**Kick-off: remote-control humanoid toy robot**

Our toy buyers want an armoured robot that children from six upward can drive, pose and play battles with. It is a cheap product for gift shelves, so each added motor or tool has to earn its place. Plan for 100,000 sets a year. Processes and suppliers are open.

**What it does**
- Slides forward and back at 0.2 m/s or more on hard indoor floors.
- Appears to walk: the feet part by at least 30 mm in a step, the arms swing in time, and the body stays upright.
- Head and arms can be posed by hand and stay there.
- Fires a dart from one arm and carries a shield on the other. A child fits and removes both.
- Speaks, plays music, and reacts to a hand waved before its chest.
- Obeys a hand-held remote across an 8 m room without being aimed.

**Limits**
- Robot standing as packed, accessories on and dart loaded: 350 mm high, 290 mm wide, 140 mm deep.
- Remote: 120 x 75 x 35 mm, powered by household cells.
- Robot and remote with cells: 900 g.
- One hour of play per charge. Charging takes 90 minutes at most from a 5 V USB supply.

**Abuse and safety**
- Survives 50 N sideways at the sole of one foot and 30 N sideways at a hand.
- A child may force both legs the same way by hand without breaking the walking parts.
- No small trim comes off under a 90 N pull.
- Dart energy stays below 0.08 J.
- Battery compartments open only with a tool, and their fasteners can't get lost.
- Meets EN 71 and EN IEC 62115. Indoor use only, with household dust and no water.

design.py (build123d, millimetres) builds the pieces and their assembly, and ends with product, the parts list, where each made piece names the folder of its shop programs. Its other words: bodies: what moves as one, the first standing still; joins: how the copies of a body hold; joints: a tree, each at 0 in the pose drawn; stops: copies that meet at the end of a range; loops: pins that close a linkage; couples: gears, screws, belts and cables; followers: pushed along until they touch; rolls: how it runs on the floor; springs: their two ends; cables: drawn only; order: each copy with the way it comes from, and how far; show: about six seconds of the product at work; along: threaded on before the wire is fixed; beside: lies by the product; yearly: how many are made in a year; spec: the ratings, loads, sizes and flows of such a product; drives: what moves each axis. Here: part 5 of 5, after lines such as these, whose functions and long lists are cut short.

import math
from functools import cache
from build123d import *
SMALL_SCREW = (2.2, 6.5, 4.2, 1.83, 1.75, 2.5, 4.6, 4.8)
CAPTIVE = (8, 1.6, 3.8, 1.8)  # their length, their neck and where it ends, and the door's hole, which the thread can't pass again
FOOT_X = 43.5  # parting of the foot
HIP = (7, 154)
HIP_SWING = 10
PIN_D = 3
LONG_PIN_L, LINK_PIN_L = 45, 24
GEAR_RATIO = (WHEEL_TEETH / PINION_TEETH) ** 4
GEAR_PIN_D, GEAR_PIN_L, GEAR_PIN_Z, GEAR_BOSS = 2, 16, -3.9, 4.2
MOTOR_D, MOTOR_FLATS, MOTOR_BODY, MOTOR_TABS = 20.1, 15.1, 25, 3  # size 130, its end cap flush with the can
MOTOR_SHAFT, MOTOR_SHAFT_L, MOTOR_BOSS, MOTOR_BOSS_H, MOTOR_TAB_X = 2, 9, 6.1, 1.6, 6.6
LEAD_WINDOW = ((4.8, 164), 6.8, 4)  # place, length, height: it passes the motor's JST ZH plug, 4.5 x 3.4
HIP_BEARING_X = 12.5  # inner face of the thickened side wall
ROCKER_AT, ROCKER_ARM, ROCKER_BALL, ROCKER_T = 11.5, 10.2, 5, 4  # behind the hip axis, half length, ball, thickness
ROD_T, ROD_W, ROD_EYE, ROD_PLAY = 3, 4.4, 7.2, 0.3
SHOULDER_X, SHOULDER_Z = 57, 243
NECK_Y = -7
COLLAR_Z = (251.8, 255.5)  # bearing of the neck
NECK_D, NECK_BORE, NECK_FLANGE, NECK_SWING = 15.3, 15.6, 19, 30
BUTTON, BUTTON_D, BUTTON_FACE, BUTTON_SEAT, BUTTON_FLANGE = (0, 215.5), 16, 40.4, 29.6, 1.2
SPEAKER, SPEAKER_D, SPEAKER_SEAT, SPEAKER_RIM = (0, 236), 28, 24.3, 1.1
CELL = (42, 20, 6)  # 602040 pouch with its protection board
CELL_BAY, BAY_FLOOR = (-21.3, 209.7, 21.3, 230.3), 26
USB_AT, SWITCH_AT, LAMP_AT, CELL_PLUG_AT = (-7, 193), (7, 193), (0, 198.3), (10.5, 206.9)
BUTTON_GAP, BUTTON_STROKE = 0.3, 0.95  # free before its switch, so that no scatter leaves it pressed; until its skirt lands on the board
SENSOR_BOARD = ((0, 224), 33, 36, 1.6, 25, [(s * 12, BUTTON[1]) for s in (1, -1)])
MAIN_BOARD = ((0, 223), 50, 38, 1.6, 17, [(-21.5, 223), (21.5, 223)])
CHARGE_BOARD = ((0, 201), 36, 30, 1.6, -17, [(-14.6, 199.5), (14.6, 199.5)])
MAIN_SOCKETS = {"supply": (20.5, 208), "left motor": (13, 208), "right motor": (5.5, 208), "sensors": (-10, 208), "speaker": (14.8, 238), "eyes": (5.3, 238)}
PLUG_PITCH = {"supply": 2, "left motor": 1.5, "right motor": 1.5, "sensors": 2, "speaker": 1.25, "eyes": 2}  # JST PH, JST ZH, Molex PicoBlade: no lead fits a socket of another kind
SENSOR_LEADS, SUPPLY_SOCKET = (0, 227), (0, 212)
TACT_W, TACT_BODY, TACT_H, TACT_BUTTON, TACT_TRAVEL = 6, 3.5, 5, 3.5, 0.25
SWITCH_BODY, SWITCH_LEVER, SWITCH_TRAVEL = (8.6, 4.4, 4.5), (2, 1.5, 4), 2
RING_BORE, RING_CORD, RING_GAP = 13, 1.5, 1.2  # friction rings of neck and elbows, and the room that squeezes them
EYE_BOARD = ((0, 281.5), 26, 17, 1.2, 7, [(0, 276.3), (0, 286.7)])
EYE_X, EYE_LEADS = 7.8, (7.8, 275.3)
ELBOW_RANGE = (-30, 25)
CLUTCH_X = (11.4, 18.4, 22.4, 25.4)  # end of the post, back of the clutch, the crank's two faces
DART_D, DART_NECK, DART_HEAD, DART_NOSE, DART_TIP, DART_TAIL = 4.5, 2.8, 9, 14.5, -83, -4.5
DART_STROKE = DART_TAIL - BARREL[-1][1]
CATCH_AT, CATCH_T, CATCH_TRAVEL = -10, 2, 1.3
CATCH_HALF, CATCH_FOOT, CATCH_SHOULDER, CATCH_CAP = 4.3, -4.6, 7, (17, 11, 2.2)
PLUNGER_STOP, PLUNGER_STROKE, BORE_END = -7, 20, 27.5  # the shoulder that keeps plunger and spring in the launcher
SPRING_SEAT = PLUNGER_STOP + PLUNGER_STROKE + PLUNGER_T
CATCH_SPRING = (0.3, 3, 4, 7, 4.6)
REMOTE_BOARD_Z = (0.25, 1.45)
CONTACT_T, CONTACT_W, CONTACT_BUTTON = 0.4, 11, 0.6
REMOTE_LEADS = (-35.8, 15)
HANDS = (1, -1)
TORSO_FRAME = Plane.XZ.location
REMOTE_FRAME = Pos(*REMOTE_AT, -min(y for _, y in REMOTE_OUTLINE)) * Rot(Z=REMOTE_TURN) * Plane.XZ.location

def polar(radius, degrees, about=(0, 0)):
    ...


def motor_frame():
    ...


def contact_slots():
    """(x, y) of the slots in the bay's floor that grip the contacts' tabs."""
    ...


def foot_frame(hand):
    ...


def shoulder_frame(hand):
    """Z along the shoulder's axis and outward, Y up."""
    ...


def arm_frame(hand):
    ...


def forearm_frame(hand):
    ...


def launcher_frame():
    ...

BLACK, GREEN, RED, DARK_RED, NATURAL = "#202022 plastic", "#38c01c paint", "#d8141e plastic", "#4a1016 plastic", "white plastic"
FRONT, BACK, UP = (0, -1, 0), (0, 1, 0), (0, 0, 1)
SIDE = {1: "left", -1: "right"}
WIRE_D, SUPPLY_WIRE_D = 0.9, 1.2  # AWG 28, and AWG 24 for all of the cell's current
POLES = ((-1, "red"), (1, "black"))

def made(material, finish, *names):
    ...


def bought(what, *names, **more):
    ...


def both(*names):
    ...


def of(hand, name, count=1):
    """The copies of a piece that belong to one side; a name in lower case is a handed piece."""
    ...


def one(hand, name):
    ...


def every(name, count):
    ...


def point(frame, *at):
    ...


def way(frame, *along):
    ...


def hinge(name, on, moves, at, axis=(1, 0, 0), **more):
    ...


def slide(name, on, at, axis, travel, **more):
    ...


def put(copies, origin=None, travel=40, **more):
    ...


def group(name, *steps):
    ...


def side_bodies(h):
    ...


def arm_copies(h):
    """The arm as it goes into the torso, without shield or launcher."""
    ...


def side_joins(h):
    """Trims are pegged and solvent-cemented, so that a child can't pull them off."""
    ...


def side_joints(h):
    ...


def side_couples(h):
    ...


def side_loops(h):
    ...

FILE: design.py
def side_order(h):
    """One leg with its rod, and one arm."""
    s, out, inward, right, left = SIDE[h], (h, 0, 0), (-h, 0, 0), (1, 0, 0), (-1, 0, 0)
    wheels, tyres, caps = of(h, "Wheel", 2), of(h, "Tyre", 2), of(h, "Ankle cap", 2)
    arm_out, arm_in = way(arm_frame(h), 0, 0, 1), way(arm_frame(h), 0, 0, -1)
    return [
        group(f"{s} motor", put([one(h, "Motor"), one(h, "Motor shaft")]), put(one(h, "Motor pinion"), right), put(one(h, "Motor capacitor"), left)),
        group(f"{s} axle", put(one(h, "Axle")), put(one(h, "Axle gear"), right)),
        *(group(f"{s} wheel {k + 1}", put(wheels[k]), put(tyres[k], side)) for k, side in enumerate((right, left))),
        group(f"{s} drive", put(one(h, "Gearcase")), put(f"@{s} motor", right), put(of(h, "Gear pin", 3), right), put(f"@{s} axle", right),
              *(put(gear, right) for gear in of(h, "Compound gear", 3)), put(one(h, "Gearcase lid"), right), put(of(h, "Gearcase screw", 2), right),
              put(f"@{s} wheel 1", right), put(f"@{s} wheel 2", left)),
        group(f"{s} foot", put(one(h, "inner foot")), put(f"@{s} drive", out, 60), put([one(h, "Roller pin"), one(h, "Link pin")], out, 60),
              *(put(roller, out, 60) for roller in reversed(of(h, "Roller", 2))), put(one(h, "leg link"), out), put(one(h, "outer foot"), out),
              put(of(h, "Foot screw", 3), inward), put(one(h, "Toe cap"), FRONT)),
        group(f"{s} leg", put(one(h, "inner leg")), put(one(h, "Ankle pin"), out, 60), put(f"@{s} foot", out, 70), put(one(h, "outer leg"), out), put(of(h, "Leg screw", 3), inward),
              put(one(h, "outer knee guard"), out), put(one(h, "inner knee guard"), inward), put(one(h, "Knee guard screw"), inward), put(one(h, "thigh plate"), out),
              put(caps[0], out), put(caps[1], inward), put(one(h, "Hip crank"), inward), put(of(h, "Hip crank screw", 2), inward),
              put(one(h, "Arm rod"), inward), put(one(h, "Rod screw"), inward)),
        group(f"{s} fist", put(one(h, "inner fist")), put(one(h, "outer fist"), arm_out)),
        group(f"{s} upper arm", put(one(h, "Inner upper arm")), put(one(h, "Outer upper arm"), arm_out), put(one(h, "Elbow ring"), arm_out)),
        group(f"{s} arm", put(one(h, "outer forearm")), put(f"@{s} fist", arm_in), put(f"@{s} upper arm", arm_in), put(one(h, "inner forearm"), arm_in),
              put([one(h, "Elbow screw"), one(h, "Cuff screw")], arm_in), put(one(h, "Shoulder dome"), arm_out), put(one(h, "Shoulder cup"), inward),
              put(of(h, "Shoulder screw", 2), inward), put(one(h, "Shoulder accent"), way(shoulder_frame(h), 0, 1)),
              *(put(one(h, name), inward) for name in ("Shoulder crank", "Clutch disc", "Clutch spring", "Clutch screw")))]


def wire(colour, *through, d=WIRE_D):
    return {"d": d, "finish": f"{colour} plastic", "through": [[body, [round(v, 2) for v in at], *along] for body, at, *along in through]}


def main_socket(name, along=0):
    """A lead's end in its socket on the main board, along half pitches from its middle. That board faces backward: its pins count toward -x."""
    x, z = MAIN_SOCKETS[name]
    return "frame", (x - along * PLUG_PITCH[name] / 2, MAIN_BOARD[3] - MAIN_BOARD[4], z), FRONT


def motor_wire(h, pole, colour):
    """From a tab of the motor over the gearcase, past the ankle, up the leg, through its window and the notch of the pelvis."""
    foot, leg, apart = f"{SIDE[h]} foot", f"{SIDE[h]} leg", pole * 0.55
    tab = point(foot_frame(h) * motor_frame(), pole * MOTOR_TAB_X, 0, -MOTOR_BODY - MOTOR_TABS + 0.5)
    y, z = LEAD_WINDOW[0]
    in_foot = [(-26.2, -7, 16), (-24.5, 3, 19), (-20, 11, 23), (-15.5, 19.5, 29.9), (-7, 21.5, 32.3), (0, 11, 34.6), (1, 9, 42), (0.5, 10, 52)]
    in_leg = [(43, 12, 62), (45, 15, 85), (42, 7.5, 108), (39, 2, 124), (35, -1, 140), (31, -0.5, 153), (28, 2.5, 160.5)]
    end = main_socket(f"{SIDE[h]} motor", pole)
    return wire(colour, (foot, tab), *((foot, (h * FOOT_X + dx + apart * (k > 4), fy, fz + apart * (k <= 4))) for k, (dx, fy, fz) in enumerate(in_foot)),
                *((leg, (h * lx, ly + apart, lz)) for lx, ly, lz in in_leg), (leg, (h * 22, y + apart, z), (-h, 0, 0)), ("frame", (h * (HIP_BEARING_X + 0.5), y + apart - 0.4, z), (-h, 0, 0)),
                ("frame", (h * 7.5, 5.5 + apart, 169)), ("frame", (h * 5, 6 + apart, 180)), ("frame", (h * 3, 2 + apart, 192)), ("frame", (end[1][0] * 0.7, -4.5, 203)), end)


def pair_wires(pole, colour):
    """One pole of the leads of cell, supply, speaker and remote. The last three lie in a loop, so that they are joined with the shells 40 apart."""
    (plug_x, plug_z), tab, pad, apart = CELL_PLUG_AT, contact_slots()[pole < 0], (REMOTE_LEADS[0] + 1.2 * pole, REMOTE_LEADS[1]), 0.7 * pole
    supply = [(0, 5, 212), (-3, 1, 217), (-5, 0, 224), (-1, -1, 229), (5, -1, 227), (8, -1, 219), (13, -1.5, 211), (19, -4, 208)]
    speaker = [(-3, 12, 224), (-7, 9, 215), (-10, 3, 213), (-12, -1, 221), (-10, 1, 232), (-2, 5, 236), (7, 4, 233), (13, 0, 233), (14.3, -5.5, 237)]
    remote = [(-37, tab[1] / 2 - 4, -4), (-38.5, -8, -10), (-38.5, -3, -15), (-37.5, 5, -15), (-36, 12, -10), (pad[0] - apart, pad[1], -4)]
    return [wire(colour, ("frame", (CELL[0] / 2 - 2.2 + apart, BAY_FLOOR + 3, CELL_BAY[1] + 1.1), (0, 0, -1)), ("frame", (plug_x + 4.5, BAY_FLOOR + 4.7 + apart, plug_z)),
                 *(("frame", (plug_x - pole, depth, plug_z), FRONT) for depth in (BAY_FLOOR, -CHARGE_BOARD[4])), d=SUPPLY_WIRE_D),
            wire(colour, ("frame", (SUPPLY_SOCKET[0] - pole, -CHARGE_BOARD[4] - CHARGE_BOARD[3], SUPPLY_SOCKET[1]), FRONT), *(("frame", (x, y + apart, z + apart)) for x, y, z in supply),
                 main_socket("supply", pole), d=SUPPLY_WIRE_D),
            wire(colour, ("frame", (1.5 * pole, SPEAKER_SEAT - 3.7, SPEAKER[1] - 9), FRONT), *(("frame", (x + apart, y + apart, z)) for x, y, z in speaker), main_socket("speaker", pole)),
            wire(colour, *(("frame", point(REMOTE_FRAME, *at)) for at in ((tab[0] - CONTACT_T / 2, tab[1], -1.4), (tab[0] - 4.5, tab[1], -1.6), *((x + apart, y, z) for x, y, z in remote),
                                                                          (*pad, REMOTE_BOARD_Z[0]))))]


def sensor_wire(k, colour):
    """Core k, counted from the middle of the ribbon, round the main board's lower edge; half a twist brings it to its own pin."""
    (x, z), socket = SENSOR_LEADS, MAIN_SOCKETS["sensors"][0]
    return wire(colour, ("frame", (x + 2 * k, SENSOR_BOARD[3] - SENSOR_BOARD[4], z), BACK), ("frame", (x + 1.3 * k, -20.4, z - 5)), ("frame", (x + k - 4, -20.4, 205)),
                ("frame", (socket + 3, -15, 199 + 0.9 * k)), ("frame", (socket - k, -6, 202)), ("frame", (socket - 1.7 * k, -5, 206.5)), main_socket("sensors", 2 * k), d=0.8)


def eye_wire(k, colour):
    """Core k, counted from the middle of the bundle, down through the neck."""
    x, y = polar(0.75, 90 * k)
    return wire(colour, ("head", (EYE_LEADS[0] + 2 * k, NECK_Y - EYE_BOARD[4], EYE_LEADS[1]), BACK), ("head", (5 + k, -6, 270)),
                *(("head", (x, NECK_Y + y, z), (0, 0, -1)) for z in (COLLAR_Z[1] + 2, COLLAR_Z[0] - 1)), ("frame", (2 + x, -3.5 + y, 243)), ("frame", (4.3 - 1.4 * k, -4, 238.5)),
                main_socket("eyes", 2 * k), d=0.7)


LAUNCHER = launcher_frame()
LAUNCHER_OUTWARD, REMOTE_REAR = way(LAUNCHER, 0, 0, 1), way(REMOTE_FRAME, 0, 0, -1)
MOTOR_TORQUE, MOTOR_PEAK, MOTOR_RPM, TRAIN_EFFICIENCY = 0.0007, 0.00125, 10500, 0.9 ** 4  # N m rated, N m at the bridge's limit of 0.74 A, rpm at the rated load

product = {
    "name": "Remote-control toy robot with wheeled feet",
    "yearly": 100000,
    "pieces": {
        **made("ABS", BLACK, "Torso front", "Torso back", "Battery door", "Helmet front", "Helmet back", "Pelvis front", "Pelvis back", "Shoulder cup", "Shoulder dome",
               *both("outer leg", "inner leg", "outer foot", "inner foot", "outer forearm", "inner forearm"), "Shield", "Outer launcher", "Inner launcher",
               "Wheel", "Remote front", "Remote back", "Remote door"),
        **made("ABS", GREEN, "Chest plate", "Crest", "Pelvis accent", "Shoulder accent", "Outer upper arm", "Inner upper arm", "Ankle cap", "Toe cap",
               *both("thigh plate", "outer knee guard", "inner knee guard", "outer fist", "inner fist")),
        **made("acetal (POM)", "#d9d2b8 plastic", "Gearcase", "Gearcase lid"),
        **made("PC", RED, "Visor", "Ear lens"),
        **made("PC", DARK_RED, "Chest button", "Belly lens", "Forehead lens"),
        **made("acetal (POM)", NATURAL, "Motor pinion", "Compound gear", "Axle gear", "Rocker", "Hip crank", "Arm rod", "Shoulder crank", "Clutch disc"),
        **made("acetal (POM)", BLACK, *both("leg link"), "Roller", "Launcher catch", "Dart plunger"),
        **made("HDPE", BLACK, "Dart"),
        **made("rubber NR", "black rubber", "Tyre", "Rocker bush"),
        **made("silicone", "#1fa822 rubber", "Keypad"),
        **made("cold-heading steel C10C", "zinc steel", "Axle"),
        **{name: {"folder": "foot_pin", "material": "cold-heading steel C10C", "finish": "zinc steel"} for name in ("Ankle pin", "Roller pin")},
        **made("bolt steel 23MnB4", "blackened steel", "Cross pin", "Hip axle"),
        **made("spring steel", "steel", "Clutch spring", "Dart spring", "Catch spring"),
        **made("FR4", "green", "Main board", "Sensor board", "Eye board", "Charge board", "Remote board"),
        **bought("TAPPING 2.6x8", "Torso screw", "Pelvis screw", "Leg screw", "Elbow screw", finish="blackened steel"),
        **bought("TAPPING 2.2x6.5", *(f"{place} screw" for place in ("Chest plate", "Sensor board", "Main board", "Charge board", "Helmet", "Eye board", "Hip crank",
                 "Knee guard", "Foot", "Gearcase", "Shoulder", "Cuff", "Launcher", "Remote")), finish="blackened steel"),
        **bought("captive countersunk tapping screw 2.2 x 8 with waisted shank, for battery doors", "Battery door screw", "Remote door screw", material="steel", finish="blackened steel", grams=0.2,
                 threads=[{"male": True, "d": SMALL_SCREW[0], "pitch": -1, "from": [0, 0, -CAPTIVE[2]], "to": [0, 0, -CAPTIVE[0]]}]),
        **bought("washer-head tapping screw 2.2 x 6.5", *(f"{place} screw" for place in ("Speaker", "Rod", "Clutch")), material="steel", finish="zinc steel", grams=0.42,
                 threads=[{"male": True, "d": SMALL_SCREW[0], "pitch": -1, "from": [0, 0, 0], "to": [0, 0, -SMALL_SCREW[1]]}]),
        **bought(f"ISO2338 {PIN_D}x{LINK_PIN_L}", "Link pin"),
        **bought(f"ISO2338 {GEAR_PIN_D}x{GEAR_PIN_L}", "Gear pin"),
        **bought(f"ORING {RING_BORE}x{RING_CORD}", "Neck ring", "Elbow ring"),
        **bought("small brushed DC motor 130, 3.7 V, 13000 rpm, knurled shaft", "Motor", material="steel", finish="zinc steel", grams=16.6),
        **bought("small brushed DC motor 130, 3.7 V, 13000 rpm, knurled shaft", "Motor shaft", material="steel", finish="steel", grams=0.27),
        **bought("ceramic disc capacitor 100 nF 50 V", "Motor capacitor", material="ceramic with tinned copper leads", finish="#c87828 plastic", grams=0.1),
        **bought("tactile switch 6 x 6 x 5, surface mount, 1.6 N", "Tact switch", material="pa6", finish="black plastic", grams=0.25),
        **bought("tactile switch 6 x 6 x 5, surface mount, 1.6 N", "Tact switch plunger", material="pom", finish="grey plastic", grams=0.034),
        **bought("slide switch SPDT, 8.6 x 4.4, 2 mm travel, lever 4", "Power switch", material="zinc steel", finish="zinc steel", grams=0.37),
        **bought("slide switch SPDT, 8.6 x 4.4, 2 mm travel, lever 4", "Power switch lever", material="pom", finish="black plastic", grams=0.04),
        **bought("round speaker 28 mm, 8 ohm, 0.5 W", "Speaker", material="zinc steel", finish="zinc steel", grams=5.5),
        **bought("lithium pouch cell 602040, 3.7 V, 0.4 Ah, high-rate type (5C, 2 A), with protection board and thermistor", "Lithium cell", material="cell in aluminium foil", finish="aluminium", grams=9),
        **bought("self-adhesive foam pad 26 x 16 x 2", "Cell pad", material="foam", finish="black rubber", grams=0.1),
        **bought("self-adhesive silicone bumper 3.5 x 1.5, 50 Shore A", "Button pad", material="silicone", finish="black rubber", grams=0.017),
        **bought("foam cable grommet 10 x 2.6 x 4", "Neck grommet", material="foam", finish="black rubber", grams=0.03),
        **bought("LED 3", "Remote lamp", finish=RED),
        **bought("CELL AA", "AA cell"),
        **bought("AA battery contact with spring, nickel-plated", "Minus contact", material="steel", finish="nickel", grams=0.6),
        **bought("AA battery contact with button, nickel-plated", "Plus contact", material="steel", finish="nickel", grams=0.5),
        **bought("AA double battery contact, spring and button, nickel-plated", "Bridge contact", material="steel", finish="nickel", grams=1.2)},
    "bodies": {
        "frame": ["Torso front-1"],
        "head": ["Helmet front-1", "Helmet back-1", *every("Helmet screw", 2), "Visor-1", *every("Ear lens", 2), "Eye board-1", *every("Eye board screw", 2), "Crest-1",
                 "Forehead lens-1", "Neck ring-1", "Neck grommet-1"],
        "rocker": ["Rocker-1"], **side_bodies(1), **side_bodies(-1),
        "dart": ["Dart-1"], "plunger": ["Dart plunger-1"], "catch": ["Launcher catch-1"],
        "button": ["Chest button-1", "Button pad-1"], "tact switch": ["Tact switch plunger-1"], "power switch": ["Power switch lever-1"]},
    "joins": [*side_joins(1), *side_joins(-1), ["Pelvis accent-1", "Pelvis front-1", "glue"], ["Belly lens-1", "Torso front-1", "glue"], ["Crest-1", "Helmet front-1", "glue"],
              ["Rocker bush-1", "Rocker-1", "press"], ["Rocker bush-1", "Pelvis back-1", "press"], ["Button pad-1", "Chest button-1", "glue"],
              ["Neck grommet-1", "Helmet back-1", "glue"], ["Cell pad-1", "Battery door-1", "glue"],
              ["Shield-1", "Left outer forearm-1", "press"], ["Inner launcher-1", "Right outer forearm-1", "press"],  # pushed on and pulled off by hand; the ribs are tuned at sampling
              ["Tact switch-1", "Sensor board-1", "solder"], ["Power switch-1", "Charge board-1", "solder"], ["Remote lamp-1", "Remote board-1", "solder"],
              *([f"{name} contact-1", "Remote back-1", "press"] for name in ("Minus", "Plus", "Bridge"))],  # the barbs of their tabs are drawn as a plain oversize
    "joints": [  # the remote's keys flex in their web and have none
        *side_joints(1), *side_joints(-1),
        hinge("rocker", "frame", "rocker", [0, HIP[0] + ROCKER_AT, HIP[1]], BACK, flexes="Rocker bush-1"),  # under a hand's force its bush also lets it rise and sink
        hinge("neck", "frame", "head", [0, NECK_Y, COLLAR_Z[1]], UP, range=[-NECK_SWING, NECK_SWING], holds_by=["Neck ring-1", "Torso front-1"]),
        slide("catch", "right forearm", point(LAUNCHER, 0, CATCH_AT), way(LAUNCHER, -1, 0), CATCH_TRAVEL),
        slide("dart", "right forearm", point(LAUNCHER, 0, DART_TAIL), way(LAUNCHER, 0, -1), DART_STROKE, comes_out=True, after={"catch": CATCH_TRAVEL}, holds_by=["Launcher catch-1", "Dart-1"]),
        slide("plunger", "right forearm", point(LAUNCHER, 0, SPRING_SEAT), way(LAUNCHER, 0, -1), PLUNGER_STROKE),
        slide("button", "frame", point(TORSO_FRAME, *BUTTON, BUTTON_SEAT), list(BACK), BUTTON_STROKE),
        slide("tact switch", "frame", point(TORSO_FRAME, *BUTTON, SENSOR_BOARD[4] + TACT_H), list(BACK), TACT_TRAVEL),
        slide("power switch", "frame", point(TORSO_FRAME, *SWITCH_AT, CHARGE_BOARD[4]), [-1, 0, 0], SWITCH_TRAVEL, holds_by=["Power switch lever-1", "Power switch-1"])],
    "stops": [*({"joint": f"{SIDE[h]} hip", "at": end * HIP_SWING, "between": [one(h, "inner leg"), one(h, "leg link")]} for h in HANDS for end in (-1, 1)),
              *({"joint": f"{SIDE[h]} elbow", "at": end, "between": [one(h, "outer forearm"), one(h, "Outer upper arm")]} for h in HANDS for end in ELBOW_RANGE),
              *({"joint": "neck", "at": end * NECK_SWING, "between": ["Helmet back-1", "Torso back-1"]} for end in (-1, 1)),
              {"joint": "button", "at": BUTTON_STROKE, "between": ["Chest button-1", "Sensor board-1"]},
              {"joint": "plunger", "at": PLUNGER_STROKE, "between": ["Dart plunger-1", "Outer launcher-1"]}],
    "loops": [*side_loops(1), *side_loops(-1)],
    "couples": [*side_couples(1), *side_couples(-1)],
    "followers": [*({"joint": f"{SIDE[h]} clutch", "between": [one(h, "Clutch disc"), one(h, "Shoulder crank")], "toward": -1} for h in HANDS),
                  {"joint": "plunger", "between": ["Dart plunger-1", "Dart-1"], "toward": 1},
                  {"joint": "tact switch", "between": ["Tact switch plunger-1", "Button pad-1"], "toward": -1}],
    "springs": [*({"copy": one(h, "Clutch spring"), "from": [f"{SIDE[h]} upper arm", [h * CLUTCH_X[0], 0, SHOULDER_Z]], "to": [f"{SIDE[h]} clutch", [h * CLUTCH_X[1], 0, SHOULDER_Z]]} for h in HANDS),
                {"copy": "Dart spring-1", "from": ["right forearm", point(LAUNCHER, 0, BORE_END)], "to": ["plunger", point(LAUNCHER, 0, SPRING_SEAT)]},
                {"copy": "Catch spring-1", "from": ["right forearm", point(LAUNCHER, CATCH_FOOT - CATCH_SPRING[4], CATCH_AT)], "to": ["catch", point(LAUNCHER, CATCH_FOOT, CATCH_AT)]}],
    # The arms have no motor and the fists are closed: shield and launcher are all that they carry.
    "drives": [{"joint": f"{SIDE[h]} wheels", "by": [one(h, "Motor"), one(h, "Motor shaft")], "rated": round(MOTOR_TORQUE * GEAR_RATIO * TRAIN_EFFICIENCY, 3),
                "peak": round(MOTOR_PEAK * GEAR_RATIO * TRAIN_EFFICIENCY, 3), "speed": round(6 * MOTOR_RPM / GEAR_RATIO)} for h in HANDS],
    # Rails: USB 5 V, 0.42 A into the charger; cell 3.7 V through a 1.1 A resettable fuse and the power switch's MOSFETs to the main board, its two motor bridges and amplifier:
    # 0.4 A in play, 1.8 A at most (cell and supply plugs 2 A, plugs of motors and speaker 1 A). Each bridge chops at 0.74 A by its shunt, which the controller also reads: it cuts a motor that stays at the limit for half a second.
    # The cell's thermistor is read by its own protection board.
    # 3.3 V, 0.15 A from the regulator to controller, radio, sensor board and eyes; in the remote 3 V, 60 mA from two AA cells, through a fuse and a MOSFET that blocks reversed cells.
    # Leads: a pair from each bridge to its foot's motor, a pair from the amplifier to the speaker, a ribbon of six to the infrared sensors and chest button, a bundle of four to the eyes.
    "cables": [
        *(motor_wire(h, *pole) for h in HANDS for pole in POLES), *(lead for pole in POLES for lead in pair_wires(*pole)),
        *(sensor_wire(k - 2.5, colour) for k, colour in enumerate(("red", "black", "yellow", "orange", "white", "blue"))),
        *(eye_wire(k - 1.5, colour) for k, colour in enumerate(("white", "red", "green", "blue")))],
    "rolls": {"along": list(FRONT), "wheels": [*([f"{SIDE[h]} wheels", *of(h, "Tyre", 2)] for h in HANDS),
                                               *([f"{SIDE[h]} roller {k + 1}", roller] for h in HANDS for k, roller in enumerate(of(h, "Roller", 2)))]},
    "beside": ["Dart-2", "Remote front-1"],
    "order": [
        *side_order(1), *side_order(-1),
        group("legs", put("@left leg"), put(["Hip axle-1", "Cross pin-1"], (-1, 0, 0), 70), put("@right leg", (-1, 0, 0), 60)),
        group("pelvis back", put("Pelvis back-1"), put("Rocker bush-1", FRONT), put("Rocker-1", FRONT)),
        group("lower body", put("Pelvis front-1"), put("Pelvis accent-1", FRONT), put("@legs", BACK, 60), put("@pelvis back", BACK), put("Pelvis screw-1", BACK)),
        group("button", put("Chest button-1"), put("Button pad-1", BACK)),
        group("chest", put("Torso front-1"), put("Chest plate-1", FRONT), put(every("Chest plate screw", 2), BACK, 60), put("@button", BACK, 60), put("Belly lens-1", BACK, 60)),
        group("sensor board", put("Sensor board-1"), put(["Tact switch-1", "Tact switch plunger-1"], FRONT)),
        group("front", put("@chest"), put("@sensor board", BACK), put(every("Sensor board screw", 2), BACK), put("Main board-1", BACK), put(every("Main board screw", 2), BACK)),
        group("charge board", put("Charge board-1"), put(["Power switch-1", "Power switch lever-1"], BACK)),
        group("back", put("Torso back-1"), put("Speaker-1", FRONT, 50), put(every("Speaker screw", 2), FRONT, 50), put("@charge board", FRONT), put(every("Charge board screw", 2), FRONT)),
        group("door", put("Battery door-1"), put("Cell pad-1", FRONT)),
        group("face", put("Helmet front-1"), put("Visor-1", BACK)),
        group("crest", put("Crest-1"), put("Forehead lens-1", (0, 0, -1))),
        group("head", put("Helmet back-1"), put("Eye board-1", FRONT), put(every("Eye board screw", 2), FRONT), put([*every("Ear lens", 2), "Neck grommet-1"], FRONT), put("@face", FRONT),
              put(every("Helmet screw", 2), BACK), put("@crest", UP), put("Neck ring-1", (0, 0, -1))),
        group("plunger", put("Dart plunger-1"), put("Dart spring-1", way(LAUNCHER, 0, 1))),
        group("launcher", put("Inner launcher-1"), *(put(name, LAUNCHER_OUTWARD) for name in ("Launcher catch-1", "Catch spring-1", "@plunger", "Outer launcher-1")),
              put(every("Launcher screw", 2), way(LAUNCHER, 0, 0, -1)), put("Dart-1", way(LAUNCHER, 0, -1), 70, aside={"Launcher catch-1": way(LAUNCHER, -CATCH_TRAVEL, 0)})),
        group("remote board", put("Remote board-1"), put("Remote lamp-1", REMOTE_REAR)),
        group("remote back", put("Remote back-1"), put(["Minus contact-1", "Plus contact-1", "Bridge contact-1"], REMOTE_REAR)),  # their leads are soldered on while the case is open
        group("remote", put("Remote front-1"), *(put(name, REMOTE_REAR) for name in ("Keypad-1", "@remote board", "@remote back")), put(every("Remote screw", 4), REMOTE_REAR),
              put(every("AA cell", 2), REMOTE_REAR), put("Remote door-1", REMOTE_REAR), put(every("Remote door screw", 2), REMOTE_REAR)),
        put("@front"), *(put(f"@{SIDE[h]} arm", BACK, 80) for h in HANDS),  # the chest lies on its face, and is the nest for the rest
        put("@lower body", BACK, 80, aside={copy: [h * (ROD_T + ROD_PLAY), 0, 0] for h in HANDS for copy in arm_copies(h)}),  # then the arms are pushed home, their pins into the rods
        put("@head", BACK, 60), put("@back", BACK, 60), put(every("Torso screw", 6), BACK, 60),
        put("Lithium cell-1", BACK), put("@door", BACK), put(every("Battery door screw", 2), BACK),
        put("Shield-1", way(forearm_frame(1), 0, 0, 1)), put("@launcher", LAUNCHER_OUTWARD), put("@remote", UP, 100), put("Dart-2", UP)],
    "show": [
        {"move": {"power switch": SWITCH_TRAVEL}, "light": True, "seconds": 0.3},
        {"move": {"left hip": -HIP_SWING, "roll": 25, "neck": 20}, "seconds": 0.7},
        {"move": {"left hip": HIP_SWING, "roll": 70, "neck": -20}, "seconds": 1},
        {"move": {"left hip": -HIP_SWING, "roll": 115, "neck": 0}, "seconds": 1},
        {"move": {"left hip": 0, "roll": 200}, "seconds": 1},
        {"move": {"right shoulder": -60, "right elbow": 20, "left shoulder": -30, "left elbow": -25, "neck": -NECK_SWING}, "seconds": 1.2},
        {"move": {"catch": CATCH_TRAVEL}, "seconds": 0.3},
        {"move": {"dart": DART_STROKE}, "seconds": 0.3}],
    "spec": {"grams": 780, "volts": 3.7, "watts": 1.5, "run_hours": 1},  # the mass is an estimate: 670 for the robot, 110 for the remote and its cells
}
